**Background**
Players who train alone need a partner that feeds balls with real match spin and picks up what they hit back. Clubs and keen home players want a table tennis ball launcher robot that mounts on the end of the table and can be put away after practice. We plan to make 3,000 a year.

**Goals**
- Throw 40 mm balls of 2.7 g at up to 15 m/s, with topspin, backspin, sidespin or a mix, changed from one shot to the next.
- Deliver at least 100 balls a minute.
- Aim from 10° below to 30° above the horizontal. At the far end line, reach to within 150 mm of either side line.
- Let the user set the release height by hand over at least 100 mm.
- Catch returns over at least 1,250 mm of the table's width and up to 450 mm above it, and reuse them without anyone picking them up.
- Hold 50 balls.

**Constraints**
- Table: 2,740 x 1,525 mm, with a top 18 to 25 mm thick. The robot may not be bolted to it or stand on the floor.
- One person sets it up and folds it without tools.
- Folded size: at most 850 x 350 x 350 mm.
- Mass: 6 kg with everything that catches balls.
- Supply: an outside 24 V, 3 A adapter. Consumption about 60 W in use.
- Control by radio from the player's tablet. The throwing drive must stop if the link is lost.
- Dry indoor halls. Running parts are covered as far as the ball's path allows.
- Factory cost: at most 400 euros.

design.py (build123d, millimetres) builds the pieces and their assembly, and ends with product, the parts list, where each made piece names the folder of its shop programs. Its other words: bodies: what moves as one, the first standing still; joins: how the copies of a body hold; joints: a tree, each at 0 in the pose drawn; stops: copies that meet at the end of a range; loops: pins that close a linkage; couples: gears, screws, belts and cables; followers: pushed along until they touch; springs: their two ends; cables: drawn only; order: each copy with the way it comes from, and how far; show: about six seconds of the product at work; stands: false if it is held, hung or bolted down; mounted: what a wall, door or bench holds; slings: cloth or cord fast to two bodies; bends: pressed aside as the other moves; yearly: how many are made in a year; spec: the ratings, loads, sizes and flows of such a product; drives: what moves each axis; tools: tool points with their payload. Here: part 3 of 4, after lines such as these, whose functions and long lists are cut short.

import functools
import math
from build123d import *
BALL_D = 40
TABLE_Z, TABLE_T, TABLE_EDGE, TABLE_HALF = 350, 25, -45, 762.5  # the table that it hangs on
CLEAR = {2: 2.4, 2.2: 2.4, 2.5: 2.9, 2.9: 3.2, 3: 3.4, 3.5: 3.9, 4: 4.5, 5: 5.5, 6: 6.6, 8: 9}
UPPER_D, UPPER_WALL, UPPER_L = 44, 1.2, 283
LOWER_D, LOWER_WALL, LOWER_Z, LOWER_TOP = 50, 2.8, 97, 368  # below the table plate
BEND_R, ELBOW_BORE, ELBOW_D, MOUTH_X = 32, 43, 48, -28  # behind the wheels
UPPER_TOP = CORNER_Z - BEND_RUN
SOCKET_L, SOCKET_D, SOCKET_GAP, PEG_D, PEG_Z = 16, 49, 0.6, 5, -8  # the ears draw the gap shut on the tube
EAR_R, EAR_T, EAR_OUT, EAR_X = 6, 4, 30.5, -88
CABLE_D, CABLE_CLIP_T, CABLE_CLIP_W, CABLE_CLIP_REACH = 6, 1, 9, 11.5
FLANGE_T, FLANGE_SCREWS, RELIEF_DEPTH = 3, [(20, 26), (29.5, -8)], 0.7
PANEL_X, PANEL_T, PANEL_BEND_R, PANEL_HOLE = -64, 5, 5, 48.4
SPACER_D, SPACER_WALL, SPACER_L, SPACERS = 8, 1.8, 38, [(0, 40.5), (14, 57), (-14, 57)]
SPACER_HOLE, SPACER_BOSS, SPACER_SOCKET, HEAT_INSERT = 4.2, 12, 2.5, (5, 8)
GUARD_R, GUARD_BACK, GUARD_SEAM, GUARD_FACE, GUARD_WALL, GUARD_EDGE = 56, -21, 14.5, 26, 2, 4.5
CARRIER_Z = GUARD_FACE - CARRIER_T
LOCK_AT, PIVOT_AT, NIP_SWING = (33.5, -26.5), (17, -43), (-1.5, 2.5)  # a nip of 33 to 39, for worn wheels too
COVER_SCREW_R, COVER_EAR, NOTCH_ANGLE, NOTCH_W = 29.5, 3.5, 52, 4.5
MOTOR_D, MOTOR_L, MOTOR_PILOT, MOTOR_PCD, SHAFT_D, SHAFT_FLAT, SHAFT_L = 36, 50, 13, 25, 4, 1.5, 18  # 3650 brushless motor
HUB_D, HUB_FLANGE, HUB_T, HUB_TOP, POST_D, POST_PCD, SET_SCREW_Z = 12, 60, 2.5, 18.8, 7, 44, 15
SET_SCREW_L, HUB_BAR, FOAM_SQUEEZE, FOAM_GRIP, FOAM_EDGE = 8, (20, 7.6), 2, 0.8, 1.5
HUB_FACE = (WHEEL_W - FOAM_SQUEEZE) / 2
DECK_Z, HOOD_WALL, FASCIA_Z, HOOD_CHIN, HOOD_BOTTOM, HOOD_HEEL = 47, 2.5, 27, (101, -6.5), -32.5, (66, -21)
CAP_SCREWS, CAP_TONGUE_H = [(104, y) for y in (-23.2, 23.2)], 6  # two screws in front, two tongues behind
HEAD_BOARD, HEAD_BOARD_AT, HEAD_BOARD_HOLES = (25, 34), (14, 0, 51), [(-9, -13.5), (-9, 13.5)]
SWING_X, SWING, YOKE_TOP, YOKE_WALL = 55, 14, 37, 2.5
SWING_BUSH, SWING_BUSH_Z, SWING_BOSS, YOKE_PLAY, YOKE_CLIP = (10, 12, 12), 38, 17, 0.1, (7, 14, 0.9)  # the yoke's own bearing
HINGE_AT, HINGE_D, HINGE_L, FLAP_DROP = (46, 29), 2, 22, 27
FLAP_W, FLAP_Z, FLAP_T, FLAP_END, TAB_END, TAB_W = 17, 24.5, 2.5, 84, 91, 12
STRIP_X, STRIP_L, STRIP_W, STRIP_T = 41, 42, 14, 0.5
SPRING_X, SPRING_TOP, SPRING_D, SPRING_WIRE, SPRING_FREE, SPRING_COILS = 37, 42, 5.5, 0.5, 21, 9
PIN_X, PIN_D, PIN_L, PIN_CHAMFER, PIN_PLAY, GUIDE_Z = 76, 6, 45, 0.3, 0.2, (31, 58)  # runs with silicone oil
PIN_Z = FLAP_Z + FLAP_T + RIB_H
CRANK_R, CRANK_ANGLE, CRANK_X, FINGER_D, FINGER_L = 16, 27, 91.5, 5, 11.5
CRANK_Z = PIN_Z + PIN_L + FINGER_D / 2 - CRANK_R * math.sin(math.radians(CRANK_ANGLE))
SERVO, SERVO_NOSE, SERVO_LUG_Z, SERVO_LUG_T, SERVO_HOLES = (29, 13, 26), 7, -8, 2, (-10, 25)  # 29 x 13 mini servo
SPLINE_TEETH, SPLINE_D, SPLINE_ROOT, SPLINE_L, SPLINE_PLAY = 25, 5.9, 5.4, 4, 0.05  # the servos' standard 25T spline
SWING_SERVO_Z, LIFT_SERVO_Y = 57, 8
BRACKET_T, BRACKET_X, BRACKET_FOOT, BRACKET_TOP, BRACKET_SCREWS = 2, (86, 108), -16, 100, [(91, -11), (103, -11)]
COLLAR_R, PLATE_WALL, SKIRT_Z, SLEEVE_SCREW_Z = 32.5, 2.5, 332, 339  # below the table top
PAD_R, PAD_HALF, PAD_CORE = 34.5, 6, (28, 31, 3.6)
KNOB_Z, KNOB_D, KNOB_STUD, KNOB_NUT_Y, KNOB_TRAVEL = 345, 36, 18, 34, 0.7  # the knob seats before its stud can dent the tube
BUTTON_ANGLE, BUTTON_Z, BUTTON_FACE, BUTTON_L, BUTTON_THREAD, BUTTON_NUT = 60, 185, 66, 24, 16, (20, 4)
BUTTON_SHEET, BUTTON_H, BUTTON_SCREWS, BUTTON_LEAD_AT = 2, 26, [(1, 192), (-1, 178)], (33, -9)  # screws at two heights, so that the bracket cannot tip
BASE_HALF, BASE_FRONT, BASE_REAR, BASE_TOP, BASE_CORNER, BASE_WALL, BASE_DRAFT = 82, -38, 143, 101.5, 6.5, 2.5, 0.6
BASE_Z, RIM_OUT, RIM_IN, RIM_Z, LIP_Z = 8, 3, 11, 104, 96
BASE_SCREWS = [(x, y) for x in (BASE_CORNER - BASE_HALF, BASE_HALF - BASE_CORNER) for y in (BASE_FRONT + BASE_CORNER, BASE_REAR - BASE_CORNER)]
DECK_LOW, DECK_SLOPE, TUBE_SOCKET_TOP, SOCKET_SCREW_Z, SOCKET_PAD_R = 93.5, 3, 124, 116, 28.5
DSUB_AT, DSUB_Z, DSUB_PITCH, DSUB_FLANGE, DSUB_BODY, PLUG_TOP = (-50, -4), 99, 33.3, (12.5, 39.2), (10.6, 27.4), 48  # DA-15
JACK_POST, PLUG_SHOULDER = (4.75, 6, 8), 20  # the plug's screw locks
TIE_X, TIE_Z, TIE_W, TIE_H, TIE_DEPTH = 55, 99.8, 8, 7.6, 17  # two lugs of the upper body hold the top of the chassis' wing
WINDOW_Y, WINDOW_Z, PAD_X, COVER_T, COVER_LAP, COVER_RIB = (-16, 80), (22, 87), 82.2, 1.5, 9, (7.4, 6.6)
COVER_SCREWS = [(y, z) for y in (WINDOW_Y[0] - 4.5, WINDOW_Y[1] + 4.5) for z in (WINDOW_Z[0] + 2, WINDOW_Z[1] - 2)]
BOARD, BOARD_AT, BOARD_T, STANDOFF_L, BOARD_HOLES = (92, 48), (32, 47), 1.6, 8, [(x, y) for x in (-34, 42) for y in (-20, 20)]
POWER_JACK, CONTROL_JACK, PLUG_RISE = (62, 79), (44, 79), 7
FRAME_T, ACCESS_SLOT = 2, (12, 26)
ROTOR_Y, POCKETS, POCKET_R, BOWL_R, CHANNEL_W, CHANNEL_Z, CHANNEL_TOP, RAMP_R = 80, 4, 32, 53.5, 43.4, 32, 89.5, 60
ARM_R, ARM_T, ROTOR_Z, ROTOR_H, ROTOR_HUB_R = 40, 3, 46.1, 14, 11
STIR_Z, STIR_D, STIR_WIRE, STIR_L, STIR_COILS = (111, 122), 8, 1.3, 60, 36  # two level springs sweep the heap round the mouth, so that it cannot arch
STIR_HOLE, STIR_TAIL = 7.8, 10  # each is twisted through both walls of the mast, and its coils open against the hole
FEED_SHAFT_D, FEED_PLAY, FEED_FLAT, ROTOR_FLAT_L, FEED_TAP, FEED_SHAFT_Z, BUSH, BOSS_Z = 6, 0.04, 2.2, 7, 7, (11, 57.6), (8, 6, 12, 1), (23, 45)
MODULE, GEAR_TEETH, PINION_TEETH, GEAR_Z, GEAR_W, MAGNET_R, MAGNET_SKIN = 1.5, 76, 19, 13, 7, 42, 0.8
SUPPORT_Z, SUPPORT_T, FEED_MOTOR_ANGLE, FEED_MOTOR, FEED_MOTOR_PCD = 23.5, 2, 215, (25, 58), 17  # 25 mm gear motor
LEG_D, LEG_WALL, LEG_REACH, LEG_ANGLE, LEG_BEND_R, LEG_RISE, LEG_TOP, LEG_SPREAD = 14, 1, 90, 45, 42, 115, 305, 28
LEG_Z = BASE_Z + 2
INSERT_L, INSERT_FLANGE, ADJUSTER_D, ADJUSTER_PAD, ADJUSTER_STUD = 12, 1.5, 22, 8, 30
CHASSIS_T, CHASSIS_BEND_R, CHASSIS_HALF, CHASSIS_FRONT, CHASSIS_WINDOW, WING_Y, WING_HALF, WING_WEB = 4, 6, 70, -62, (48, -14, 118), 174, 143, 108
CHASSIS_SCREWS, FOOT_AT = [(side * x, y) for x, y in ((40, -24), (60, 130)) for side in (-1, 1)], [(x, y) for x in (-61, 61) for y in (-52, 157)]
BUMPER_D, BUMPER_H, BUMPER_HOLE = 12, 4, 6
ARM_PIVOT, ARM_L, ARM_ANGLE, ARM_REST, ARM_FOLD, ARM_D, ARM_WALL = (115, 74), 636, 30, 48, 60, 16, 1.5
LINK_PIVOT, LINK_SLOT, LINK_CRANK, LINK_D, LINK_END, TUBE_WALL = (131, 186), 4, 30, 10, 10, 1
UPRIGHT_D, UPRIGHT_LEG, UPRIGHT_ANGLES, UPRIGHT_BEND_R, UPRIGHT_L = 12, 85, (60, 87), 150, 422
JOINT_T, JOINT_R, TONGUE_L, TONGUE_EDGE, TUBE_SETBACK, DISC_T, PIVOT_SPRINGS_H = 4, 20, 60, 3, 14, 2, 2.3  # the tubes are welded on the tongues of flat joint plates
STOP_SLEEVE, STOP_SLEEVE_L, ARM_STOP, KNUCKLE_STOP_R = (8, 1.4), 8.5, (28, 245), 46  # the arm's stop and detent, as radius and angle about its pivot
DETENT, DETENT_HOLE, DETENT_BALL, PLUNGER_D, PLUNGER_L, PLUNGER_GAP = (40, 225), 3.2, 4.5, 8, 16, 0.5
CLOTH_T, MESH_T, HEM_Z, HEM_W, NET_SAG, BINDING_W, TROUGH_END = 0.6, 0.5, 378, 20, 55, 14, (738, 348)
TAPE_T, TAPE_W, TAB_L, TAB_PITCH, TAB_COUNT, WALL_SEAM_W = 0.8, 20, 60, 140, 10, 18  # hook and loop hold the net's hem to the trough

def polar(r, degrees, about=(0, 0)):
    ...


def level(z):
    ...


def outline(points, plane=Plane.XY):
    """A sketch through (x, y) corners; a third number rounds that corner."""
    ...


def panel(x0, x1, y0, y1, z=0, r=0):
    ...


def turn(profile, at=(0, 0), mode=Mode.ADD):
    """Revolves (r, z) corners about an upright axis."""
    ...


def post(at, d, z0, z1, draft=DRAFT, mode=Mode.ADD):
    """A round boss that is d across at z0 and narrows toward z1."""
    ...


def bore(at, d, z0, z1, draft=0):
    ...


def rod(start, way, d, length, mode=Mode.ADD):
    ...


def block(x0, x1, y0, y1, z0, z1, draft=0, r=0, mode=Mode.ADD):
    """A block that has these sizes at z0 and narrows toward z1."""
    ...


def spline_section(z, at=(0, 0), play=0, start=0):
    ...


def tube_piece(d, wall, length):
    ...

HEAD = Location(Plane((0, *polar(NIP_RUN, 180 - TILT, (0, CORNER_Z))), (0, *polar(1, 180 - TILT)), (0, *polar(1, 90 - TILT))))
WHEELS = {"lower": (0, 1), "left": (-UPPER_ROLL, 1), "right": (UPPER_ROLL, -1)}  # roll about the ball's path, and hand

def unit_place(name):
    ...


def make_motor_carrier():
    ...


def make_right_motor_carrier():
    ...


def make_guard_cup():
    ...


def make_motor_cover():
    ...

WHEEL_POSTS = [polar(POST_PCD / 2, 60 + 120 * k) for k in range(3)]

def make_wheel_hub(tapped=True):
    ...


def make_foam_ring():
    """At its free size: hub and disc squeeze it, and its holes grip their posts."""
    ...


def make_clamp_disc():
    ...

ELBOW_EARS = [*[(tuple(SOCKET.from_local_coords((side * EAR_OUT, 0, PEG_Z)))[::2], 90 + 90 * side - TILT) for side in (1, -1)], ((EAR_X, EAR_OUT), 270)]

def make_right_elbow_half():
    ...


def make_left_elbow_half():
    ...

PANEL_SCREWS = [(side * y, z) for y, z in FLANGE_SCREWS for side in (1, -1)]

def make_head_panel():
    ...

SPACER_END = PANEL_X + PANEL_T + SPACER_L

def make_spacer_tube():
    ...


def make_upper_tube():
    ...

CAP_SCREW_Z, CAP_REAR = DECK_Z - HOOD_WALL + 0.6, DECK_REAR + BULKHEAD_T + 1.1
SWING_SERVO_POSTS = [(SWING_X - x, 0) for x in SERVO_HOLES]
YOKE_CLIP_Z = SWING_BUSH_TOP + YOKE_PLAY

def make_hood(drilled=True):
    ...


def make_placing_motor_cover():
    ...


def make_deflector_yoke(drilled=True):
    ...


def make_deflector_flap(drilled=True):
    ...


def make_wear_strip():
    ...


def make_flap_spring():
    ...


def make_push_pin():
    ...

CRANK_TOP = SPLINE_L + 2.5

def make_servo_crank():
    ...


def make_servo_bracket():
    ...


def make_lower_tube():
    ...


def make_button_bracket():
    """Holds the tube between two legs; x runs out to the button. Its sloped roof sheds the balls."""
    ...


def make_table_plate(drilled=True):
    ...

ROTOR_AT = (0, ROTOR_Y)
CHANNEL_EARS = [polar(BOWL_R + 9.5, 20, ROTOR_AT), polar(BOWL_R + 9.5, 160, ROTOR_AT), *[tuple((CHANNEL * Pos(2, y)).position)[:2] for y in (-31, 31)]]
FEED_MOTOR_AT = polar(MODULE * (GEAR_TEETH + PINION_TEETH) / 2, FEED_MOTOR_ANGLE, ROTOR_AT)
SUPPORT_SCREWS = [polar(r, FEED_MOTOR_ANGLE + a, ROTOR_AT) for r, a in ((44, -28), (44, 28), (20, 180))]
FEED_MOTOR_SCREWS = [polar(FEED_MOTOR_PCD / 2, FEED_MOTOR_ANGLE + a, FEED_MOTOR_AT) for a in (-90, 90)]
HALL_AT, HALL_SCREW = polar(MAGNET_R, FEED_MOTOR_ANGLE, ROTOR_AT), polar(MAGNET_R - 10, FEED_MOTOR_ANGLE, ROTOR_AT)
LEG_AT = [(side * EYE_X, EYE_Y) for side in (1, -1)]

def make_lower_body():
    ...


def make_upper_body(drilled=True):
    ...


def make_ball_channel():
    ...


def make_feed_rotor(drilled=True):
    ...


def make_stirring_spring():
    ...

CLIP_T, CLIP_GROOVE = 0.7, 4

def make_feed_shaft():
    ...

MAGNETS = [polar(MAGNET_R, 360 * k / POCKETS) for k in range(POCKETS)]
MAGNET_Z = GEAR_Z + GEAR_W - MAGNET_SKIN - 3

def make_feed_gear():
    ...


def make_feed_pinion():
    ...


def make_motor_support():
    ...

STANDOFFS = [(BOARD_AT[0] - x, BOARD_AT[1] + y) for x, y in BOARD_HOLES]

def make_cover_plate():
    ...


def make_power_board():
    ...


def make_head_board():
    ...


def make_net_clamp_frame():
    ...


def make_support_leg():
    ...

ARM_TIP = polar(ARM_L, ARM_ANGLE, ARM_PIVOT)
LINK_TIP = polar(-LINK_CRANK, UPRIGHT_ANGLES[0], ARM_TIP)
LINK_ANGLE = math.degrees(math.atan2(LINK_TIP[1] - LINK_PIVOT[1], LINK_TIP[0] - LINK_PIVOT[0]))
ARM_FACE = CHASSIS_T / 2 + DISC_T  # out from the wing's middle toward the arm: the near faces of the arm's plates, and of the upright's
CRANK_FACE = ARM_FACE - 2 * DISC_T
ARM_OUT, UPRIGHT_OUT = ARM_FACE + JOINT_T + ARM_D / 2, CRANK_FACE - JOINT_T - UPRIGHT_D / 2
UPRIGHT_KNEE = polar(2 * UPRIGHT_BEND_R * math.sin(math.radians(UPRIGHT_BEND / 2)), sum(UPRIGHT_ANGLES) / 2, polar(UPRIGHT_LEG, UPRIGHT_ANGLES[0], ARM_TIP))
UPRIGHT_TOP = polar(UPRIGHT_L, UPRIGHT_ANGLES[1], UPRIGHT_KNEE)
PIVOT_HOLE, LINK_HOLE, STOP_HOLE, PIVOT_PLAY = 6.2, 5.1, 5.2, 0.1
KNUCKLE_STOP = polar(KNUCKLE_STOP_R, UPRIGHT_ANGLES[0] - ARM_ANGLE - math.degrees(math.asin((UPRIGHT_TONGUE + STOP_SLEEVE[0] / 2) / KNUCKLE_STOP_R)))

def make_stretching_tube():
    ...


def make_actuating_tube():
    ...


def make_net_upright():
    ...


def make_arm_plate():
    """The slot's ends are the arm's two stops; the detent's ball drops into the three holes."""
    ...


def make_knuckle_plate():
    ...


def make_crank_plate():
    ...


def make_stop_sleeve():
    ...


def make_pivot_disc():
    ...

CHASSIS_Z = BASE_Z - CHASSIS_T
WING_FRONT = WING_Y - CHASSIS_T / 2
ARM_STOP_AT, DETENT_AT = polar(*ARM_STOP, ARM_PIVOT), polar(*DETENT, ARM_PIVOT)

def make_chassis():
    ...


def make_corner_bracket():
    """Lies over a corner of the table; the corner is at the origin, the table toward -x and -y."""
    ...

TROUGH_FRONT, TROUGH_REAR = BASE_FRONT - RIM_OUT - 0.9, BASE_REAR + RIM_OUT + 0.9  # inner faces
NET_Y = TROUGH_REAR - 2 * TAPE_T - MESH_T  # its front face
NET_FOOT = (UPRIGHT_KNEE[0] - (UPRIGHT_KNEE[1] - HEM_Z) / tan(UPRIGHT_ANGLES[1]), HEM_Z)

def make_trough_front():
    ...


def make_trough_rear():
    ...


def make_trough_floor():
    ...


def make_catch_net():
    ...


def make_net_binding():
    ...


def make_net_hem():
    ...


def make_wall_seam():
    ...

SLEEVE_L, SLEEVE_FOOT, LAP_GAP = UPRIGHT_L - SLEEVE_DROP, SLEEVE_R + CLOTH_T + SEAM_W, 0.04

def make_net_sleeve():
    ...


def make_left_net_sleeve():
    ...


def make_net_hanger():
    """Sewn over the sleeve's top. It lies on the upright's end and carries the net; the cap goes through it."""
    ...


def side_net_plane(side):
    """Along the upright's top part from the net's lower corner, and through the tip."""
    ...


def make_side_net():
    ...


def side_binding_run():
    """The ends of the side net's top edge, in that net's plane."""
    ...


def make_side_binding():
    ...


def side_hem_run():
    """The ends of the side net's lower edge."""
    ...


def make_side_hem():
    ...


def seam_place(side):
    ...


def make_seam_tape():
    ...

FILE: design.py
# Bought parts. The machine screws of the wheel units, servo horn, rotor, lower tube, spacers, links and leg pivots are set with thread locker, which is not drawn

HEADS = {"ISO4762": {4: (7, 4), 5: (8.5, 5)}, "ISO7380": {4: (7.6, 2.2), 5: (9.5, 2.75), 6: (10.5, 3.3)},
         "ISO7045": {2: (4, 1.6), 2.5: (5, 2.1), 3: (5.6, 2.4), 4: (8, 3.1)}, "TAPPING": {2.2: (4.2, 1.8), 2.9: (5.5, 2.4), 3.5: (6.6, 2.9)}}


@functools.cache
def screw(standard, d, length):
    across_head, high = HEADS[standard][d]
    r, point = across_head / 2, 0.8 * d if standard == "TAPPING" else 0.12 * d
    crown = {"ISO4762": [(r, high - 0.4), (r - 0.4, high)], "ISO7380": [(r, 0.15 * high), (0.8 * r, 0.65 * high), (0.45 * r, high)]}.get(standard, [(r, 0.5 * high), (0.65 * r, high)])
    with BuildPart() as part:
        turn([(0, -length), (d * (0.1 if standard == "TAPPING" else 0.38), -length), (d / 2, point - length), (d / 2, 0), (r, 0), *crown, (0, high)])
        with BuildSketch(level(high)):
            if standard in ("ISO4762", "ISO7380"):
                RegularPolygon(d * (0.4 if standard == "ISO4762" else 0.3), 6, major_radius=False)
            else:
                Rectangle(d, d / 5)
                Rectangle(d / 5, d)
        extrude(amount=-0.55 * high, mode=Mode.SUBTRACT)
    return part.part


@functools.cache
def nut(d, flats, high, collar=0):
    with BuildPart() as part:
        with BuildSketch():
            RegularPolygon(flats / 2, 6, major_radius=False)
        extrude(amount=high)
        if collar:
            post((0, 0), 0.94 * flats, high, high + collar, 20)
        bore((0, 0), d, 0, high + collar)
    return part.part


@functools.cache
def ring(inside, outside, high):
    with BuildPart() as part:
        tube_piece(outside, (outside - inside) / 2, high)
    return part.part


def dowel(d, length):
    with BuildPart() as part:
        turn([(0, 0), (0.4 * d, 0), (d / 2, d / 10), (d / 2, length - d / 10), (0.4 * d, length), (0, length)])
    return part.part


def make_set_screw():
    with BuildPart() as part:
        turn([(0, -SET_SCREW_L), (1.55, -SET_SCREW_L), (2, 0.5 - SET_SCREW_L), (2, 0), (0, 0)])
        with BuildSketch():
            RegularPolygon(1, 6, major_radius=False)
        extrude(amount=-1.5, mode=Mode.SUBTRACT)
    return part.part


def e_clip(groove, outside, t):
    with BuildPart() as part:
        tube_piece(outside, (outside - groove) / 2, t)
        extrude(outline([(0, -0.425 * groove), (outside / 2 + 0.5, -0.6 * groove), (outside / 2 + 0.5, 0.6 * groove), (0, 0.425 * groove)]), t, mode=Mode.SUBTRACT)
    return part.part


def make_pivot_springs():
    """Three disc springs set against each other, pressed through three quarters of their travel."""
    inner, outer, pitch = 3.1, 6.25, PIVOT_SPRINGS_H / 3
    cone = pitch - 0.7
    with BuildPart() as part:
        turn([(outer, 0), (outer, pitch - cone), (inner + 0.2, pitch), (outer, pitch + cone), (outer, 3 * pitch - cone), (inner, 3 * pitch), (inner, 2 * pitch + cone), (outer - 0.2, 2 * pitch), (inner, 2 * pitch - cone), (inner, cone)])
    return part.part


def make_detent_plunger():
    with BuildPart() as part:
        r = PLUNGER_D / 2
        turn([(0, -PLUNGER_L), (r - 0.6, -PLUNGER_L), (r, 0.6 - PLUNGER_L), (r, -0.6), (r - 0.6, 0), (0, 0)])
        bore((0, 0), DETENT_BALL + 0.06, 0, -2 * DETENT_BALL)
        block(-r, r, -0.6, 0.6, -PLUNGER_L, 1.5 - PLUNGER_L, mode=Mode.SUBTRACT)
    return part.part


def sphere(d):
    with BuildPart() as part:
        Sphere(d / 2)
    return part.part


def tape_strip(length):
    with BuildPart() as part:
        extrude(panel(-length / 2, length / 2, -TAPE_W, 0), TAPE_T)
    return part.part


def make_heat_insert():
    d, length = HEAT_INSERT
    with BuildPart() as part:
        turn([(2, -length), (d / 2, -length), (d / 2, 0), (2, 0)])
    return part.part


def make_magnet():
    with BuildPart() as part:
        post((0, 0), 6, 0, 3, 0)
    return part.part

def motor_case(d, length, pilot, pilot_l, pcd):
    turn([(SHAFT_D / 2 + 0.03, -pilot_l), (pilot / 2, -pilot_l), (pilot / 2, 0), (d / 2, 0, 0.6), (d / 2, length, 1), (0, length), (0, length - 6), (SHAFT_D / 2 + 0.03, length - 6)])
    for side in (-1, 1):
        bore((side * pcd / 2, 0), 3, 0, 5)


def motor_shaft(inside, outside, flat_l):
    turn([(0, -outside), (SHAFT_D / 2 - 0.3, -outside), (SHAFT_D / 2, 0.3 - outside), (SHAFT_D / 2, inside), (0, inside)])
    block(SHAFT_FLAT, SHAFT_D, -SHAFT_D, SHAFT_D, -outside, flat_l - outside, mode=Mode.SUBTRACT)


def make_wheel_motor():
    with BuildPart() as part:
        motor_case(MOTOR_D, MOTOR_L, MOTOR_PILOT, 2, MOTOR_PCD)
    return part.part


def make_wheel_motor_shaft():
    with BuildPart() as part:
        motor_shaft(MOTOR_L - 6.1, SHAFT_L, SHAFT_L - GUARD_FACE + HUB_TOP)
    return part.part


def make_feed_motor():
    with BuildPart() as part:
        motor_case(*FEED_MOTOR, 7, 2.5, FEED_MOTOR_PCD)
        for z in (21, FEED_MOTOR[1] - 7):  # gearbox, motor and encoder
            turn([(FEED_MOTOR[0] / 2 - 0.5, z), (FEED_MOTOR[0], z), (FEED_MOTOR[0], z + 1), (FEED_MOTOR[0] / 2 - 0.5, z + 1)], mode=Mode.SUBTRACT)
    return part.part


def make_feed_motor_shaft():
    out = SUPPORT_Z + SUPPORT_T - GEAR_Z + 0.25
    with BuildPart() as part:
        motor_shaft(FEED_MOTOR[1] - 6.1, out, GEAR_W + 0.5)
    return part.part


def make_servo():
    length, width, high = SERVO
    with BuildPart() as part:
        block(-SERVO_NOSE, length - SERVO_NOSE, -width / 2, width / 2, -high, 0, r=1)
        block(SERVO_HOLES[0] - 2.5, SERVO_HOLES[1] + 2.5, -width / 2 + 0.5, width / 2 - 0.5, SERVO_LUG_Z, SERVO_LUG_Z + SERVO_LUG_T, r=1)
        for x in SERVO_HOLES:
            bore((x, 0), CLEAR[2], SERVO_LUG_Z, SERVO_LUG_Z + SERVO_LUG_T)
        bore((0, 0), SPLINE_D + 0.06, -8.05, 0)
    return part.part


def make_servo_output():
    with BuildPart() as part:
        post((0, 0), SPLINE_D, -8, 0, 0)
        extrude(spline_section(0), SPLINE_L)
        bore((0, 0), 2.5, SPLINE_L, -2)
    return part.part


def make_flanged_bush():
    d, length, flange, t = BUSH
    with BuildPart() as part:
        turn([(FEED_SHAFT_D / 2 + 0.01, -length), (d / 2 - 0.3, -length), (d / 2, 0.5 - length), (d / 2, 0), (flange / 2, 0), (flange / 2, t), (FEED_SHAFT_D / 2 + 0.01, t)])
    return part.part


def make_hall_switch():
    with BuildPart() as part:
        block(-3, 13, -3, 3, 0, 2, r=1)
        bore((0, 0), CLEAR[2], 0, 2)
    return part.part


def panel_socket(thread, head, plug):
    with BuildPart() as part:
        turn([(0, -13), (thread / 2 - 0.75, -13), (thread / 2 - 0.75, -8), (thread / 2, -8), (thread / 2, 0), (head / 2, 0), (head / 2, 2), (plug / 2, 2), (plug / 2, -7), (0, -7)])
        if plug > 5:
            post((0, 0), 2, -7, 1, 0)
    return part.part


def d_shell(z, out):
    return outline([(-3.95 - out, -12.3 - out, 2 + out), (3.95 + out, -11 - out, 2 + out), (3.95 + out, 11 + out, 2 + out), (-3.95 - out, 12.3 + out, 2 + out)], level(z))


def make_head_socket():
    (w, l), (body_w, body_l) = DSUB_FLANGE, DSUB_BODY
    with BuildPart() as part:
        block(-w / 2, w / 2, -l / 2, l / 2, 0, 0.8, r=1)
        block(-body_w / 2, body_w / 2, -body_l / 2, body_l / 2, -8, 0, r=2)
        extrude(d_shell(0.8, 0), 6)
        for side in (-1, 1):
            bore((0, side * DSUB_PITCH / 2), 3.2, 0, 0.8)
    return part.part


def make_jack_post():
    flats, high, stud = JACK_POST
    with BuildPart() as part:
        with BuildSketch():
            RegularPolygon(flats / 2, 6, major_radius=False)
        extrude(amount=high)
        turn([(0, -stud), (1.1, -stud), (1.5, 0.4 - stud), (1.5, 0), (0, 0)])
        bore((0, 0), 3, high, 1)
    return part.part


PLUG_SCREW_L = PLUG_SHOULDER - JACK_POST[1] + 3


def make_plug_screw():
    with BuildPart() as part:
        turn([(0, -PLUG_SCREW_L), (1.1, -PLUG_SCREW_L), (1.5, 0.4 - PLUG_SCREW_L), (1.5, 0), (3, 0), (3, 20, 1), (0, 20)])
        block(-3, 3, -0.4, 0.4, 20, 18.8, mode=Mode.SUBTRACT)
    return part.part


def make_head_plug():
    with BuildPart() as part:
        extrude(d_shell(1.3, 0.5), 5.5)
        extrude(d_shell(1.3, 0.05), 5.5, mode=Mode.SUBTRACT)
        extrude(outline([(-20, 6.8), (20, 6.8), (20, 22, 3), (7, 38, 3), (-7, 38, 3), (-20, 22, 3)], Plane.YZ), 7.5, both=True)
        post((0, 0), 11, 38, PLUG_TOP, 6)
        for side in (-1, 1):
            bore((0, side * DSUB_PITCH / 2), 3.2, 6.8, PLUG_SHOULDER)
            block(-8, 8, *sorted((side * (DSUB_PITCH / 2 - 4), side * 21)), PLUG_SHOULDER, 38, mode=Mode.SUBTRACT)
    return part.part


def make_stop_button():
    r = BUTTON_THREAD / 2
    with BuildPart() as part:
        turn([(0, -BUTTON_L), (r - 0.6, -BUTTON_L), (r - 0.6, -8), (r, -8), (r, 0), (10.5, 0), (10.5, 8), (15, 11), (15, 20, 3), (0, 22)])
    return part.part


def make_clamp_knob():
    with BuildPart() as part:
        turn([(0, 0), (2.4, 0), (3, 0.6), (3, KNOB_STUD), (7, KNOB_STUD), (9, KNOB_STUD + 8), (KNOB_D / 2, KNOB_STUD + 10, 2), (KNOB_D / 2, KNOB_STUD + 20, 3), (0, KNOB_STUD + 21)])
        for k in range(6):
            bore(polar(KNOB_D / 2 + 2.5, 60 * k), 12, KNOB_STUD, KNOB_STUD + 22)
    return part.part


def make_tube_insert():
    r = LEG_D / 2 - LEG_WALL
    with BuildPart() as part:
        turn([(3, -INSERT_L), (r - 0.5, -INSERT_L), (r + 0.02, 1 - INSERT_L), (r + 0.02, 0), (LEG_D / 2, 0), (LEG_D / 2, INSERT_FLANGE), (3, INSERT_FLANGE)])
    return part.part


@functools.cache
def tube_cap(d, wall, head, high):
    r = d / 2 - wall + 0.05
    with BuildPart() as part:
        turn([(0, -8), (r - 0.5, -8), (r, -7), (r, 0), (head / 2, 0), (head / 2, high, high - 1), (0, high)])
    return part.part


def make_rubber_bumper():
    r = BUMPER_HOLE / 2
    with BuildPart() as part:
        turn([(0, -CHASSIS_T - 2), (r - 0.8, -CHASSIS_T - 2), (r + 0.7, -CHASSIS_T), (r, -CHASSIS_T), (r, 0), (BUMPER_D / 2, 0), (BUMPER_D / 2 - 0.5, BUMPER_H, 1.5), (0, BUMPER_H)])
    return part.part


CABLE_CLIP_R = CABLE_D / 2 + CABLE_CLIP_T


def make_cable_clip():
    with BuildPart() as part:
        block(-4.5, CABLE_CLIP_REACH, -CABLE_CLIP_W / 2, CABLE_CLIP_W / 2, 0, 2 * CABLE_CLIP_T)
        rod((CABLE_CLIP_REACH, -CABLE_CLIP_W / 2, CABLE_CLIP_R), (0, 1, 0), 2 * CABLE_CLIP_R, CABLE_CLIP_W)
        rod((CABLE_CLIP_REACH, -CABLE_CLIP_W / 2, CABLE_CLIP_R), (0, 1, 0), CABLE_D, CABLE_CLIP_W, Mode.SUBTRACT)
        bore((0, 0), CLEAR[4], 0, 2 * CABLE_CLIP_T)
    return part.part


def make_leg_adjuster():
    with BuildPart() as part:
        turn([(0, -ADJUSTER_STUD), (2.4, -ADJUSTER_STUD), (3, 0.6 - ADJUSTER_STUD), (3, 0), (ADJUSTER_D / 2 - 2, 0), (ADJUSTER_D / 2, 2), (ADJUSTER_D / 2, ADJUSTER_PAD, 1.5), (0, ADJUSTER_PAD)])
    return part.part


# Places

UP, DOWN, RIGHT, LEFT, BACK, FORTH = (0, 0, 1), (0, 0, -1), (1, 0, 0), (-1, 0, 0), (0, 1, 0), (0, -1, 0)
SIDES = (1, -1)


def facing(point, way=UP, x=None):
    return Location(Plane(point, x_dir=x, z_dir=way))


def on_frame(at, out, angle=0):
    """The right and the left place at a point of the net frame: z toward the arm's side, x at this angle."""
    dx, dz = polar(1, angle)
    return [Pos(0, WING_Y) * Rot(0, 0, half_turn) * facing((at[0], out, at[1]), BACK, (dx, 0, dz)) for half_turn in (0, 180)]


def sleeve_place(side):
    """x toward the net's middle, y toward the table; the left sleeve runs from the top down."""
    x, z = polar(0 if side > 0 else SLEEVE_L, UPRIGHT_ANGLES[1], UPRIGHT_KNEE)
    dx, dz = polar(1, UPRIGHT_ANGLES[1])
    return facing((side * x, WING_Y + side * UPRIGHT_OUT, z), (dx, 0, side * dz), (-side * dz, 0, dx))


ALONG, OVER = facing((0, 0, 0), RIGHT, BACK), Rot(180, 0, 0)  # turn a piece's z along x, and back on itself
KNUCKLE_STOP_AT = tuple((Pos(*ARM_TIP) * Rot(0, 0, ARM_ANGLE) * Pos(*KNUCKLE_STOP)).position)[:2]
STOPS = [*on_frame(ARM_STOP_AT, CHASSIS_T / 2), *[place * OVER for place in on_frame(KNUCKLE_STOP_AT, ARM_FACE)]]
PIVOT_BACKS = [place * OVER for place in (*on_frame(ARM_PIVOT, -CHASSIS_T / 2), *on_frame(ARM_TIP, CRANK_FACE - JOINT_T))]
UPRIGHT_TOPS = [place * ALONG for place in on_frame(UPRIGHT_TOP, UPRIGHT_OUT, UPRIGHT_ANGLES[1])]
DETENT_OUT = ARM_FACE - math.sqrt(DETENT_BALL**2 - DETENT_HOLE**2) / 2
UNITS = [(HEAD * unit_place(name), hand) for name, (_, hand) in WHEELS.items()]
SWING_SERVO = HEAD * facing((SWING_X, 0, SWING_SERVO_Z), DOWN, LEFT)
LIFT_SERVO = HEAD * facing((CRANK_X, LIFT_SERVO_Y, CRANK_Z), BACK, UP)
CRANK = LIFT_SERVO * Rot(0, 0, CRANK_ANGLE - 90)
FEED_MOTOR_PLACE = Pos(*FEED_MOTOR_AT, SUPPORT_Z + SUPPORT_T)
COVER_PLATE = Location(Plane.YZ.offset(PAD_X))
POWER_BOARD = facing((PAD_X + COVER_T - STANDOFF_L, *BOARD_AT), LEFT, FORTH)
LEGS = [Pos(*at, LEG_Z) * Rot(0, 0, side * LEG_SPREAD - 90) for side, at in zip(SIDES, LEG_AT)]
LEG_TIPS = [leg * Pos(LEG_REACH, 0, LEG_TOP - LEG_Z) for leg in LEGS]
ADJUSTER_Z = TABLE_Z - TABLE_T - ADJUSTER_PAD - LEG_TOP
CABLE_CLIP = facing((EAR_T, EAR_OUT, UPPER_TOP + PEG_Z), RIGHT, BACK)
SIDE_BINDING, SIDE_HEM = (facing((start.X, start.Y, MESH_T / 2), UP, end - start) for start, end in (side_binding_run(), side_hem_run()))
BALL_AT = (MOUTH_X, 0, (BALL_D - ELBOW_BORE) / 2 + 0.05)
BUTTON_TURN = Rot(0, 0, BUTTON_ANGLE)
BUTTON = BUTTON_TURN * facing((BUTTON_FACE, 0, BUTTON_Z), RIGHT)

if __name__ == "__main__":
    carrier, cup, cover, hub, foam, disc = make_motor_carrier(), make_guard_cup(), make_motor_cover(), make_wheel_hub(), make_foam_ring(), make_clamp_disc()
    motor, shaft, set_screw, spacer, heat_insert, servo, output = make_wheel_motor(), make_wheel_motor_shaft(), make_set_screw(), make_spacer_tube(), make_heat_insert(), make_servo(), make_servo_output()
    bush, magnet, stirrer, leg, insert, adjuster = make_flanged_bush(), make_magnet(), make_stirring_spring(), make_support_leg(), make_tube_insert(), make_leg_adjuster()
    arm, link, upright, stop, pivot_disc = make_stretching_tube(), make_actuating_tube(), make_net_upright(), make_stop_sleeve(), make_pivot_disc()
    arm_plate, knuckle_plate, crank_plate, springs, plunger = make_arm_plate(), make_knuckle_plate(), make_crank_plate(), make_pivot_springs(), make_detent_plunger()
    hanger, side_hem, tab, detent_ball, jack_post, plug_screw = make_net_hanger(), make_side_hem(), tape_strip(TAB_L), sphere(DETENT_BALL), make_jack_post(), make_plug_screw()
    floor, corner, side_net, tape, binding = make_trough_floor(), make_corner_bracket(), make_side_net(), make_seam_tape(), make_side_binding()
    m4_nut, m5_locknut, m6_locknut, bumper = nut(4, 7, 3.2), nut(5, 8, 4.7, 1.5), nut(6, 10, 5.2, 1.8), make_rubber_bumper()
    assembly = Compound(children=[
        make_lower_body(),  # Lower body-1
        make_ball_channel(),  # Ball channel-1
        *[Pos(*at, CHANNEL_Z) * screw("TAPPING", 3.5, 13) for at in CHANNEL_EARS],  # Channel screw
        *[facing((*ROTOR_AT, z), way) * bush for z, way in zip(BOSS_Z, (DOWN, UP))],  # Flanged bush
        Pos(*ROTOR_AT) * make_feed_shaft(),  # Feed shaft-1
        Pos(*ROTOR_AT) * make_feed_gear(),  # Feed gear-1
        *[Pos(*ROTOR_AT) * Pos(*at, MAGNET_Z) * magnet for at in MAGNETS],  # Index magnet
        Pos(*ROTOR_AT, GEAR_Z - CLIP_T) * e_clip(CLIP_GROOVE, 9, CLIP_T),  # Shaft clip-1
        Pos(*ROTOR_AT) * make_feed_rotor(),  # Feed rotor-1
        Pos(*ROTOR_AT, ROTOR_Z + ROTOR_H) * screw("ISO7045", 3, 8),  # Rotor screw-1
        *[Pos(*ROTOR_AT) * facing((-way[0] * STIR_TAIL, 0, z), way) * stirrer for z, way in zip(STIR_Z, (RIGHT, LEFT))],  # Stirring spring
        Pos(0, 0, SUPPORT_Z) * make_motor_support(),  # Motor support-1
        *[facing((*at, SUPPORT_Z), DOWN) * screw("TAPPING", 2.9, 9.5) for at in SUPPORT_SCREWS],  # Support screw
        FEED_MOTOR_PLACE * Rot(0, 0, FEED_MOTOR_ANGLE + 90) * make_feed_motor(),  # Feed motor-1
        FEED_MOTOR_PLACE * make_feed_motor_shaft(),  # Feed motor shaft-1
        *[facing((*at, SUPPORT_Z), DOWN) * screw("ISO7045", 3, 6) for at in FEED_MOTOR_SCREWS],  # Feed motor screw
        Pos(*FEED_MOTOR_AT) * make_feed_pinion(),  # Feed pinion-1
        Pos(*HALL_SCREW, SUPPORT_Z - 2) * Rot(0, 0, FEED_MOTOR_ANGLE) * make_hall_switch(),  # Hall switch-1
        facing((*HALL_SCREW, SUPPORT_Z - 2), DOWN) * screw("ISO7045", 2, 4),  # Hall switch screw-1
        COVER_PLATE * make_cover_plate(),  # Cover plate-1
        *[COVER_PLATE * Pos(*at, COVER_T) * screw("TAPPING", 2.9, 9.5) for at in COVER_SCREWS],  # Cover plate screw
        *[COVER_PLATE * facing((*at, COVER_T), DOWN) * ring(3, 4.2, STANDOFF_L) for at in STANDOFFS],  # Standoff
        POWER_BOARD * make_power_board(),  # Power board-1
        *[POWER_BOARD * Pos(*at, BOARD_T) * screw("ISO7045", 3, 6) for at in BOARD_HOLES],  # Power board screw
        COVER_PLATE * Pos(*POWER_JACK, COVER_T) * panel_socket(8, 10, 5.6),  # Power socket-1
        COVER_PLATE * facing(POWER_JACK, DOWN, RIGHT) * nut(8, 13, 4),  # Power socket nut-1
        COVER_PLATE * Pos(*CONTROL_JACK, COVER_T) * panel_socket(6, 8, 3.6),  # Control socket-1
        COVER_PLATE * facing(CONTROL_JACK, DOWN, RIGHT) * nut(6, 10, 3),  # Control socket nut-1
        make_upper_body(),  # Upper body-1
        Pos(*DSUB_AT, DSUB_Z) * make_head_socket(),  # Head socket-1
        *[Pos(*DSUB_AT, DSUB_Z) * Pos(0, side * DSUB_PITCH / 2, 0.8) * jack_post for side in SIDES],  # Jack post
        *[Pos(*DSUB_AT, DSUB_Z) * facing((0, side * DSUB_PITCH / 2, -BASE_WALL), DOWN, RIGHT) * nut(3, 5.5, 2.4) for side in SIDES],  # Jack post nut
        Pos(*DSUB_AT, DSUB_Z) * make_head_plug(),  # Head plug-1
        *[Pos(*DSUB_AT, DSUB_Z) * Pos(0, side * DSUB_PITCH / 2, PLUG_SHOULDER) * plug_screw for side in SIDES],  # Plug screw
        Pos(0, 0, LOWER_Z) * make_lower_tube(),  # Lower tube-1
        *[facing((side * (SOCKET_PAD_R + 0.02), 0, SOCKET_SCREW_Z), (side, 0, 0)) * screw("ISO7380", 4, 6) for side in SIDES],  # Socket screw
        *[facing((side * (PAD_R + 0.02), 0, SLEEVE_SCREW_Z), (side, 0, 0)) * screw("ISO7380", 4, 12) for side in SIDES],  # Tube screw
        BUTTON_TURN * make_button_bracket(),  # Button bracket-1
        *[BUTTON_TURN * facing((0, side * (LOWER_D / 2 + 0.02 + BUTTON_SHEET), z), (0, side, 0)) * screw("ISO7045", 3, 4) for side, z in BUTTON_SCREWS],  # Button bracket screw
        BUTTON * make_stop_button(),  # Stop button-1
        BUTTON * Pos(0, 0, -BUTTON_SHEET - BUTTON_NUT[1]) * nut(BUTTON_THREAD, *BUTTON_NUT),  # Stop button nut-1
        make_table_plate(),  # Table plate-1
        facing((0, KNOB_NUT_Y - 0.02, KNOB_Z), FORTH, UP) * nut(6, 10, 5.2),  # Knob nut-1
        facing((0, UPPER_D / 2, KNOB_Z), BACK) * make_clamp_knob(),  # Clamp knob-1
        make_chassis(),  # Chassis-1
        *[facing((*at, CHASSIS_Z), DOWN) * screw("ISO7380", 4, 12) for at in CHASSIS_SCREWS],  # Floor screw
        *[Pos(*at, BASE_Z + BASE_WALL) * m4_nut for at in CHASSIS_SCREWS],  # Floor nut
        *[facing((side * TIE_X, WING_FRONT + CHASSIS_T, TIE_Z), BACK) * screw("TAPPING", 3.5, 19) for side in SIDES],  # Wing screw
        *[facing((*at, CHASSIS_Z), DOWN) * bumper for at in FOOT_AT],  # Rubber foot
        *[place * leg for place in LEGS],  # Support leg
        *[place * insert for place in (*[foot * Rot(180, 0, 0) for foot in LEGS], *LEG_TIPS)],  # Tube insert
        *[place * Pos(0, 0, ADJUSTER_Z) * adjuster for place in LEG_TIPS],  # Leg adjuster
        *[Pos(*at, BASE_Z) * ring(6.4, 12, 0.5) for at in LEG_AT],  # Leg wave washer
        *[facing((*at, CHASSIS_Z), DOWN) * screw("ISO7380", 6, 16) for at in LEG_AT],  # Leg pivot screw
        *[place * stop for place in STOPS],  # Stop sleeve
        *[place * Pos(0, 0, STOP_SLEEVE_L) * screw("ISO7380", 5, 20) for place in STOPS],  # Stop screw
        *[place * OVER * Pos(0, 0, t) * m5_locknut for place, t in zip(STOPS, (CHASSIS_T, CHASSIS_T, JOINT_T, JOINT_T))],  # Stop nut
        *[place * plunger for place in on_frame(DETENT_AT, ARM_FACE - PLUNGER_GAP)],  # Detent plunger
        *[place * detent_ball for place in on_frame(DETENT_AT, DETENT_OUT)],  # Detent ball
        *[place * OVER * nut(8, 13, 4) for place in on_frame(DETENT_AT, -CHASSIS_T / 2)],  # Detent nut
        *[place * ALONG * Pos(0, 0, TUBE_SETBACK) * arm for place in on_frame(ARM_PIVOT, ARM_OUT, ARM_ANGLE)],  # Stretching tube
        *[place * OVER * arm_plate for place in on_frame(ARM_PIVOT, ARM_FACE + JOINT_T, ARM_ANGLE)],  # Arm plate
        *[place * OVER * knuckle_plate for place in on_frame(ARM_TIP, ARM_FACE + JOINT_T, ARM_ANGLE)],  # Knuckle plate
        *[place * ALONG * Pos(0, 0, -LINK_END) * link for place in on_frame(LINK_PIVOT, UPRIGHT_OUT, LINK_ANGLE)],  # Actuating tube
        *[place * Rot(90, 0, 0) * upright for place in on_frame(ARM_TIP, UPRIGHT_OUT, UPRIGHT_ANGLES[0])],  # Net upright
        *[place * crank_plate for place in on_frame(ARM_TIP, CRANK_FACE - JOINT_T, UPRIGHT_ANGLES[0])],  # Crank plate
        *[place * pivot_disc for at, k in ((ARM_PIVOT, 1), (ARM_TIP, 1), (ARM_TIP, 2)) for place in on_frame(at, ARM_FACE - k * DISC_T)],  # Pivot disc
        *[place * screw("ISO7380", 6, 25) for at in (ARM_PIVOT, ARM_TIP) for place in on_frame(at, ARM_FACE + JOINT_T)],  # Pivot screw
        *[place * springs for place in PIVOT_BACKS],  # Pivot spring
        *[place * Pos(0, 0, PIVOT_SPRINGS_H) * m6_locknut for place in PIVOT_BACKS],  # Pivot nut
        *[place * screw("ISO7380", 5, 25) for at, out in ((LINK_PIVOT, CHASSIS_T / 2), (LINK_TIP, CRANK_FACE)) for place in on_frame(at, out)],  # Link screw
        *[place * OVER * nut(5, 8, 2.5) for place in on_frame(LINK_PIVOT, -CHASSIS_T / 2)],  # Link post
        *[place * OVER * ring(5.3, 10, 1) for place in on_frame(LINK_TIP, CRANK_FACE - JOINT_T)],  # Link washer
        *[place * OVER * m5_locknut for at in (LINK_PIVOT, LINK_TIP) for place in on_frame(at, UPRIGHT_OUT - LINK_D / 2 - PIVOT_PLAY)],  # Link nut
        make_trough_front(),  # Trough front-1
        make_trough_rear(),  # Trough rear-1
        facing((0, TROUGH_REAR, 0), FORTH, RIGHT) * make_wall_seam(),  # Wall seam-1
        facing((0, TROUGH_REAR, HEM_Z), FORTH, RIGHT) * tape_strip(2 * NET_FOOT[0] - 60),  # Hook tape-1
        *[Pos(0, (TROUGH_FRONT + TROUGH_REAR) / 2) * Rot(0, 0, 90 - 90 * side) * floor for side in SIDES],  # Trough floor
        Pos(0, 0, RIM_Z + CLOTH_T) * make_net_clamp_frame(),  # Net clamp frame-1
        *[Pos(*at, RIM_Z + CLOTH_T + FRAME_T) * screw("TAPPING", 3.5, 13) for at in BASE_SCREWS],  # Base screw
        *[Pos(side * TABLE_HALF, TABLE_EDGE, TABLE_Z) * Rot(0, 0, 45 - 45 * side) * corner for side in SIDES],  # Corner bracket
        facing((0, NET_Y + MESH_T, 0), FORTH, RIGHT) * make_catch_net(),  # Catch net-1
        facing((0, NET_Y, 0), FORTH, RIGHT) * make_net_binding(),  # Net binding-1
        facing((0, NET_Y, 0), FORTH, RIGHT) * make_net_hem(),  # Net hem-1
        *[facing(((k - (TAB_COUNT - 1) / 2) * TAB_PITCH, TROUGH_REAR - TAPE_T, HEM_Z + 2), FORTH, RIGHT) * tab for k in range(TAB_COUNT)],  # Loop tab
        sleeve_place(1) * make_net_sleeve(),  # Net sleeve-1
        sleeve_place(-1) * make_left_net_sleeve(),  # Left net sleeve-1
        *[place * hanger for place in UPRIGHT_TOPS],  # Net hanger
        *[place * Pos(0, 0, CLOTH_T) * tube_cap(UPRIGHT_D, TUBE_WALL, 16, 5) for place in UPRIGHT_TOPS],  # Upright cap
        *[place * ALONG * Pos(0, 0, -TUBE_SETBACK) * tube_cap(ARM_D, ARM_WALL, ARM_D - 0.4, 2.5) for at, angle in ((ARM_PIVOT, ARM_ANGLE + 180), (ARM_TIP, ARM_ANGLE)) for place in on_frame(at, ARM_OUT, angle)],  # Arm cap
        *[Location(side_net_plane(side)) * side_net for side in SIDES],  # Side net
        *[Location(side_net_plane(side)) * SIDE_BINDING * binding for side in SIDES],  # Side binding
        *[Location(side_net_plane(side)) * SIDE_HEM * side_hem for side in SIDES],  # Side hem
        *[seam_place(side) * tape for side in SIDES],  # Seam tape
        Pos(0, 0, UPPER_TOP - UPPER_L) * make_upper_tube(),  # Upper tube-1
        HEAD * make_right_elbow_half(),  # Right elbow half-1
        HEAD * make_left_elbow_half(),  # Left elbow half-1
        *[HEAD * facing((x, EAR_T, z), BACK) * screw("ISO7045", 4, 12) for (x, z), _ in ELBOW_EARS[::2]],  # Elbow screw
        CABLE_CLIP * make_cable_clip(),  # Cable clip-1
        CABLE_CLIP * Pos(0, 0, 2 * CABLE_CLIP_T) * screw("ISO7045", 4, 14),  # Cable clip screw-1
        *[HEAD * facing((x, -EAR_T, z), FORTH) * m4_nut for (x, z), _ in ELBOW_EARS],  # Elbow nut
        HEAD * make_head_panel(),  # Head panel-1
        *[HEAD * facing((PANEL_X - FLANGE_T - 0.27 + abs(y) / 100, y, z), LEFT) * screw("ISO7045", 4, 8) for y, z in PANEL_SCREWS],  # Panel screw
        *[HEAD * facing((PANEL_X + PANEL_T, y, z), RIGHT) * spacer for y, z in SPACERS],  # Spacer tube
        *[HEAD * facing((PANEL_X, y, z), LEFT) * screw("ISO4762", 4, 50) for y, z in SPACERS],  # Spacer screw
        *[HEAD * facing((SPACER_END, y, z), LEFT) * heat_insert for y, z in SPACERS],  # Spacer insert
        *[unit * carrier for unit, hand in UNITS if hand > 0],  # Motor carrier
        UNITS[2][0] * make_right_motor_carrier(),  # Right motor carrier-1
        *[unit * Pos(PIVOT_AT[0], hand * PIVOT_AT[1], GUARD_FACE) * screw("ISO7380", 5, 10) for unit, hand in UNITS],  # Carrier pivot screw
        *[unit * Pos(LOCK_AT[0], hand * LOCK_AT[1], GUARD_FACE) * ring(5.3, 10, 1) for unit, hand in UNITS],  # Lock washer
        *[unit * Pos(LOCK_AT[0], hand * LOCK_AT[1], GUARD_FACE + 1) * screw("ISO4762", 5, 10) for unit, hand in UNITS],  # Lock screw
        *[unit * Pos(0, 0, GUARD_FACE) * motor for unit, _ in UNITS],  # Wheel motor
        *[unit * Pos(0, 0, GUARD_FACE) * shaft for unit, _ in UNITS],  # Wheel motor shaft
        *[unit * facing((side * MOTOR_PCD / 2, 0, CARRIER_Z), DOWN) * screw("ISO7045", 3, 8) for unit, _ in UNITS for side in SIDES],  # Wheel motor screw
        *[unit * hub for unit, _ in UNITS],  # Wheel hub
        *[unit * facing((SHAFT_FLAT + SET_SCREW_L, 0, SET_SCREW_Z), RIGHT) * set_screw for unit, _ in UNITS],  # Set screw
        *[unit * foam for unit, _ in UNITS],  # Foam ring
        *[unit * disc for unit, _ in UNITS],  # Clamp disc
        *[unit * facing((*at, -HUB_FACE - HUB_T), DOWN) * screw("TAPPING", 2.9, 9.5) for unit, _ in UNITS for at in WHEEL_POSTS],  # Wheel screw
        *[unit * cup for unit, _ in UNITS],  # Guard cup
        *[unit * cover for unit, _ in UNITS],  # Motor cover
        *[unit * Pos(0, side * COVER_SCREW_R, GUARD_FACE + COVER_EAR) * screw("TAPPING", 2.9, 9.5) for unit, _ in UNITS for side in SIDES],  # Motor cover screw
        HEAD * make_hood(),  # Hood-1
        HEAD * Pos(SWING_X, 0, SWING_BUSH_Z) * ring(*SWING_BUSH),  # Swing bush-1
        HEAD * make_placing_motor_cover(),  # Placing motor cover-1
        *[HEAD * facing((*at, CAP_SCREW_Z), DOWN) * screw("TAPPING", 2.2, 6.5) for at in CAP_SCREWS],  # Placing cover screw
        *[place * servo for place in (SWING_SERVO, LIFT_SERVO)],  # Servo
        *[place * output for place in (SWING_SERVO, CRANK)],  # Servo output
        *[HEAD * Pos(*at, SWING_SERVO_Z - SERVO_LUG_Z) * screw("TAPPING", 2.2, 6.5) for at in SWING_SERVO_POSTS],  # Swing servo screw
        HEAD * make_servo_bracket(),  # Servo bracket-1
        *[HEAD * facing((*at, DECK_Z - HOOD_WALL), DOWN) * screw("ISO7045", 3, 10) for at in BRACKET_SCREWS],  # Servo bracket screw
        *[HEAD * Pos(*at, DECK_Z + BRACKET_T) * nut(3, 5.5, 2.4, 1.6) for at in BRACKET_SCREWS],  # Servo bracket nut

        *[LIFT_SERVO * Pos(x, 0, SERVO_LUG_Z + SERVO_LUG_T) * screw("ISO7045", 2, 4) for x in SERVO_HOLES],  # Lift servo screw
        CRANK * make_servo_crank(),  # Servo crank-1
        CRANK * Pos(0, 0, CRANK_TOP) * screw("ISO7045", 2.5, 6),  # Horn screw-1
        HEAD * Pos(PIN_X, 0, PIN_Z) * make_push_pin(),  # Push pin-1
        HEAD * make_deflector_yoke(),  # Deflector yoke-1
        HEAD * Pos(SWING_X, 0, YOKE_CLIP_Z) * Rot(0, 0, -90) * e_clip(*YOKE_CLIP),  # Yoke clip-1
        HEAD * make_deflector_flap(),  # Deflector flap-1
        HEAD * Pos(STRIP_X, 0, FLAP_Z - STRIP_T) * make_wear_strip(),  # Wear strip-1
        HEAD * facing((HINGE_AT[0], -HINGE_L / 2, HINGE_AT[1]), BACK) * dowel(HINGE_D, HINGE_L),  # Hinge pin-1
        HEAD * Pos(SPRING_X, 0, FLAP_Z + FLAP_T) * make_flap_spring(),  # Flap spring-1
        HEAD * Pos(*HEAD_BOARD_AT) * make_head_board(),  # Head board-1
        *[HEAD * Pos(*HEAD_BOARD_AT) * Pos(*at, BOARD_T) * screw("TAPPING", 2.2, 6.5) for at in HEAD_BOARD_HOLES],  # Head board screw
        HEAD * Pos(*BALL_AT) * sphere(BALL_D),  # Ball-1
    ])


def made(name, material, finish, **more):
    return {name: {"folder": name.lower().replace(" ", "_"), "material": material, "finish": finish, **more}}


def standard(part, *names, finish="zinc steel"):
    return {name: {"bought": part, "finish": finish} for name in names}


def unit(part, finish, material, grams, **more):
    return {"bought": part, "finish": finish, "material": material, "grams": grams, **more}


def thread(male, d, pitch, start, end):
    return {"male": male, "d": d, "pitch": pitch, "from": list(start), "to": list(end)}


def copies(name, *numbers):
    return [f"{name}-{k}" for k in numbers]


def point(place, *at):
    return [round(v, 3) for v in (place * Pos(*at)).position]


def heading(place, *way):
    return [round(v, 6) for v in (place * Pos(*way)).position - place.position]


def put(names, way=None, travel=40, place=Location()):
    step = {"put": [names] if isinstance(names, str) else names}
    return {**step, "from": heading(place, *way), "travel": travel} if way else step


def group(name, steps, way, travel, place=Location()):
    return [{"group": name, "steps": steps}, put(f"@{name}", way, travel, place)]


def hinge(name, on, moves, at, axis, limits=None, **more):
    return {"name": name, "type": "hinge", "on": on, "moves": moves, "at": list(at), "axis": list(axis), **({"range": list(limits)} if limits else {}), **more}


def on(body, *points, place=Location()):
    return [[body, point(place, *at)] for at in points]


def lead(d, *runs, finish="black rubber"):
    return {"d": d, "finish": finish, "through": [at for run in runs for at in run]}


BLACK, PAINT, ANODISED, DARK_STEEL, CLOTH, MESH = "#1d1f24 plastic", "#1d1f24 paint", "#1d1f24 anodised", "blackened steel", "#24292e fabric", "clear grey"
WHEEL_MOTOR = "brushless motor 3650, 24 V 15 W, 4500 rpm, with Hall sensors, driver and stall cut-off"
GEAR_MOTOR = "gear motor 25GA370, 24 V 5 W, 45:1, 130 rpm, with encoder"
MINI_SERVO = "mini servo 29 x 13, 5 V, metal gears, 25T spline, 0.35 N m"
BALL_PLUNGER = "ball plunger M8 x 16, heavy spring, 38 to 61 N over 1.5 mm"
STOP_BUTTON = "latching stop button 30 for hole 16, turned to let out, break contact for 5 A at 24 V DC, with nut"

PIECES = {
    **made("Lower body", "ABS", BLACK), **made("Upper body", "PA6-GF30", BLACK), **made("Ball channel", "ABS", BLACK),
    **made("Feed shaft", "stainless steel 303", "stainless steel"), **made("Feed gear", "acetal (POM)", "white plastic"), **made("Feed pinion", "PA6", "#d9d2b8 plastic"),
    **made("Feed rotor", "acetal (POM)", "white plastic"), **made("Stirring spring", "stainless steel 304", "stainless steel", flexible=True),
    **made("Motor support", "galvanised steel DX51D", "zinc steel"), **made("Cover plate", "aluminium 5052-H32", PAINT),
    **made("Power board", "FR4", "green plastic"), **made("Head board", "FR4", "green plastic"),
    **made("Button bracket", "aluminium 5052-H32", PAINT),
    **made("Lower tube", "aluminium 6063-T6", ANODISED), **made("Upper tube", "aluminium 6061-T6", ANODISED), **made("Table plate", "PA6-GF30", BLACK),
    **made("Chassis", "aluminium 5052-H32", PAINT), **made("Support leg", "mild steel S235", PAINT), **made("Pivot disc", "acetal (POM)", BLACK),
    **made("Stretching tube", "mild steel S235", PAINT), **made("Actuating tube", "mild steel S235", PAINT), **made("Net upright", "mild steel S235", PAINT),
    **made("Arm plate", "mild steel S235", PAINT), **made("Knuckle plate", "mild steel S235", PAINT), **made("Crank plate", "mild steel S235", PAINT),
    **made("Stop sleeve", "aluminium 6063-T6", "aluminium"), **made("Net clamp frame", "aluminium 5052-H32", PAINT), **made("Corner bracket", "ABS", BLACK),
    **made("Trough front", "fabric", CLOTH), **made("Trough rear", "fabric", CLOTH), **made("Trough floor", "fabric", CLOTH), **made("Wall seam", "fabric", CLOTH),
    **made("Catch net", "fabric", MESH), **made("Side net", "fabric", MESH),
    **made("Side binding", "fabric", "black fabric"), **made("Net binding", "fabric", "black fabric"), **made("Net hem", "fabric", "black fabric"), **made("Side hem", "fabric", "black fabric"),
    **made("Net sleeve", "fabric", "black fabric"), **made("Left net sleeve", "fabric", "black fabric"), **made("Net hanger", "fabric", "black fabric"), **made("Seam tape", "fabric", "black fabric"),
    **made("Right elbow half", "PA6-GF30", BLACK), **made("Left elbow half", "PA6-GF30", BLACK), **made("Head panel", "mild steel S235", PAINT), **made("Spacer tube", "aluminium 6063-T6", ANODISED),
    **made("Motor carrier", "PA6-GF30", BLACK), **made("Right motor carrier", "PA6-GF30", BLACK), **made("Guard cup", "ABS", BLACK), **made("Motor cover", "ABS", BLACK),
    **made("Wheel hub", "PA6-GF30", BLACK), **made("Clamp disc", "PA6-GF30", BLACK), **made("Foam ring", "foam", "#5c6168 foam"),
    **made("Hood", "ABS", BLACK), **made("Placing motor cover", "ABS", BLACK), **made("Servo bracket", "galvanised steel DX51D", "zinc steel"), **made("Servo crank", "acetal (POM)", "white plastic"),
    **made("Push pin", "stainless steel 303", "stainless steel"), **made("Deflector yoke", "PA6-GF30", BLACK), **made("Deflector flap", "PA6-GF30", BLACK),
    **made("Wear strip", "stainless spring steel 301", "chrome"), **made("Flap spring", "spring steel", "steel"),
    "Wheel motor": unit(WHEEL_MOTOR, "zinc steel", "steel", 165, threads=[thread(False, 3, 0.5, (side * MOTOR_PCD / 2, 0, 0), (side * MOTOR_PCD / 2, 0, 5)) for side in SIDES]),
    "Wheel motor shaft": unit(WHEEL_MOTOR, "steel", "steel", 7),
    "Feed motor": unit(GEAR_MOTOR, "zinc steel", "steel", 95, threads=[thread(False, 3, 0.5, (side * FEED_MOTOR_PCD / 2, 0, 0), (side * FEED_MOTOR_PCD / 2, 0, 5)) for side in SIDES]),
    "Feed motor shaft": unit(GEAR_MOTOR, "steel", "steel", 8),
    "Servo": unit(MINI_SERVO, "#27408b plastic", "ABS", 20),
    "Servo output": unit(MINI_SERVO, "brass", "brass", 2, threads=[thread(False, 2.5, 0.45, (0, 0, SPLINE_L), (0, 0, -2))]),
    "Flanged bush": unit("sintered bronze flanged bush 6 x 8 x 7", "bronze", "bronze", 1.5),
    "Swing bush": unit("sintered bronze bush 10 x 12 x 12", "bronze", "bronze", 3),
    "Hall switch": unit("Hall switch, 5 V, flange mount", BLACK, "ABS", 1),
    "Control socket": unit("3.5 mm stereo panel socket", "chrome", "brass", 3, threads=[thread(True, 6, 0.5, (0, 0, 0), (0, 0, -8))]),
    "Head socket": unit("D-sub DA-15 panel socket, 5 A a pin", "zinc steel", "steel", 8),
    "Head plug": unit("D-sub DA-15 plug with moulded hood, 5 A a pin", BLACK, "PVC", 22),
    "Jack post": unit("D-sub jack post M3, 6 high, with stud 8", "chrome", "brass", 1.2, threads=[thread(True, 3, 0.5, (0, 0, 0), (0, 0, -JACK_POST[2])), thread(False, 3, 0.5, (0, 0, JACK_POST[1]), (0, 0, 1))]),
    "Plug screw": unit("D-sub thumbscrew M3", "chrome", "steel", 2, threads=[thread(True, 3, 0.5, (0, 0, 6 - PLUG_SCREW_L), (0, 0, -PLUG_SCREW_L))]),
    "Clamp knob": unit("star knob 36 with stud M6 x 18", BLACK, "PA6", 16, threads=[thread(True, 6, 1, (0, 0, KNOB_STUD), (0, 0, 0))]),
    "Stop button": unit(STOP_BUTTON, "red plastic", "PA6", 20, threads=[thread(True, BUTTON_THREAD, 1, (0, 0, 0), (0, 0, -8))]),
    "Stop button nut": unit(STOP_BUTTON, BLACK, "PA6", 2, threads=[thread(False, BUTTON_THREAD, 1, (0, 0, 0), (0, 0, BUTTON_NUT[1]))]),
    "Tube insert": unit("knurled threaded insert M6 for tube 14 x 1", "zinc steel", "steel", 8, threads=[thread(False, 6, 1, (0, 0, INSERT_FLANGE), (0, 0, -INSERT_L))]),
    "Upright cap": unit("ribbed end cap with domed head 16, for tube 12 x 1", BLACK, "LDPE", 1.5),
    "Arm cap": unit("ribbed end cap for tube 16 x 1.5", BLACK, "LDPE", 1.5),
    "Rubber foot": unit("push-in rubber bumper 12 x 4, for hole 6 in a panel of 4", "black rubber", "rubber", 0.7),
    "Pivot spring": unit("three disc springs DIN 2093 A 12.5 in series, 3 high free, 660 N at 2.3", DARK_STEEL, "spring steel", 1.5),
    "Detent plunger": unit(BALL_PLUNGER, DARK_STEEL, "steel", 4, threads=[thread(True, PLUNGER_D, 1.25, (0, 0, -PLUNGER_L), (0, 0, 0))]),
    "Detent ball": unit(BALL_PLUNGER, "steel", "steel", 0.4),
    "Hook tape": unit("sew-on hook tape 20", "black fabric", "fabric", 9),
    "Loop tab": unit("sew-on loop tape 20, cut to 60", "#3a3d44 fabric", "fabric", 0.4),
    "Cable clip": unit("nylon P-clip for cable 6", BLACK, "PA6", 0.5),
    "Hinge pin": unit("hinge pin 2 x 22 with a knurled end", "steel", "steel", 0.5),
    "Leg adjuster": unit("levelling foot 22 with stud M6 x 30", BLACK, "PA6", 10, threads=[thread(True, 6, 1, (0, 0, 0), (0, 0, -ADJUSTER_STUD))]),
    "Ball": unit("table tennis ball 40+", "white plastic", "ABS", 2.7, prop=True),
    **standard("TAPPING 3.5x13", "Channel screw", "Base screw"), **standard("TAPPING 3.5x19", "Wing screw", finish=DARK_STEEL),
    **standard("TAPPING 2.2x6.5", "Swing servo screw", "Head board screw", "Placing cover screw", finish=DARK_STEEL),
    **standard("TAPPING 2.9x9.5", "Support screw", "Wheel screw", "Motor cover screw", "Cover plate screw", finish=DARK_STEEL),
    **standard("ISO7045 M2x4", "Hall switch screw", "Lift servo screw"), **standard("ISO7045 M2.5x6", "Horn screw"), **standard("ISO7045 M3x10", "Servo bracket screw", finish=DARK_STEEL),
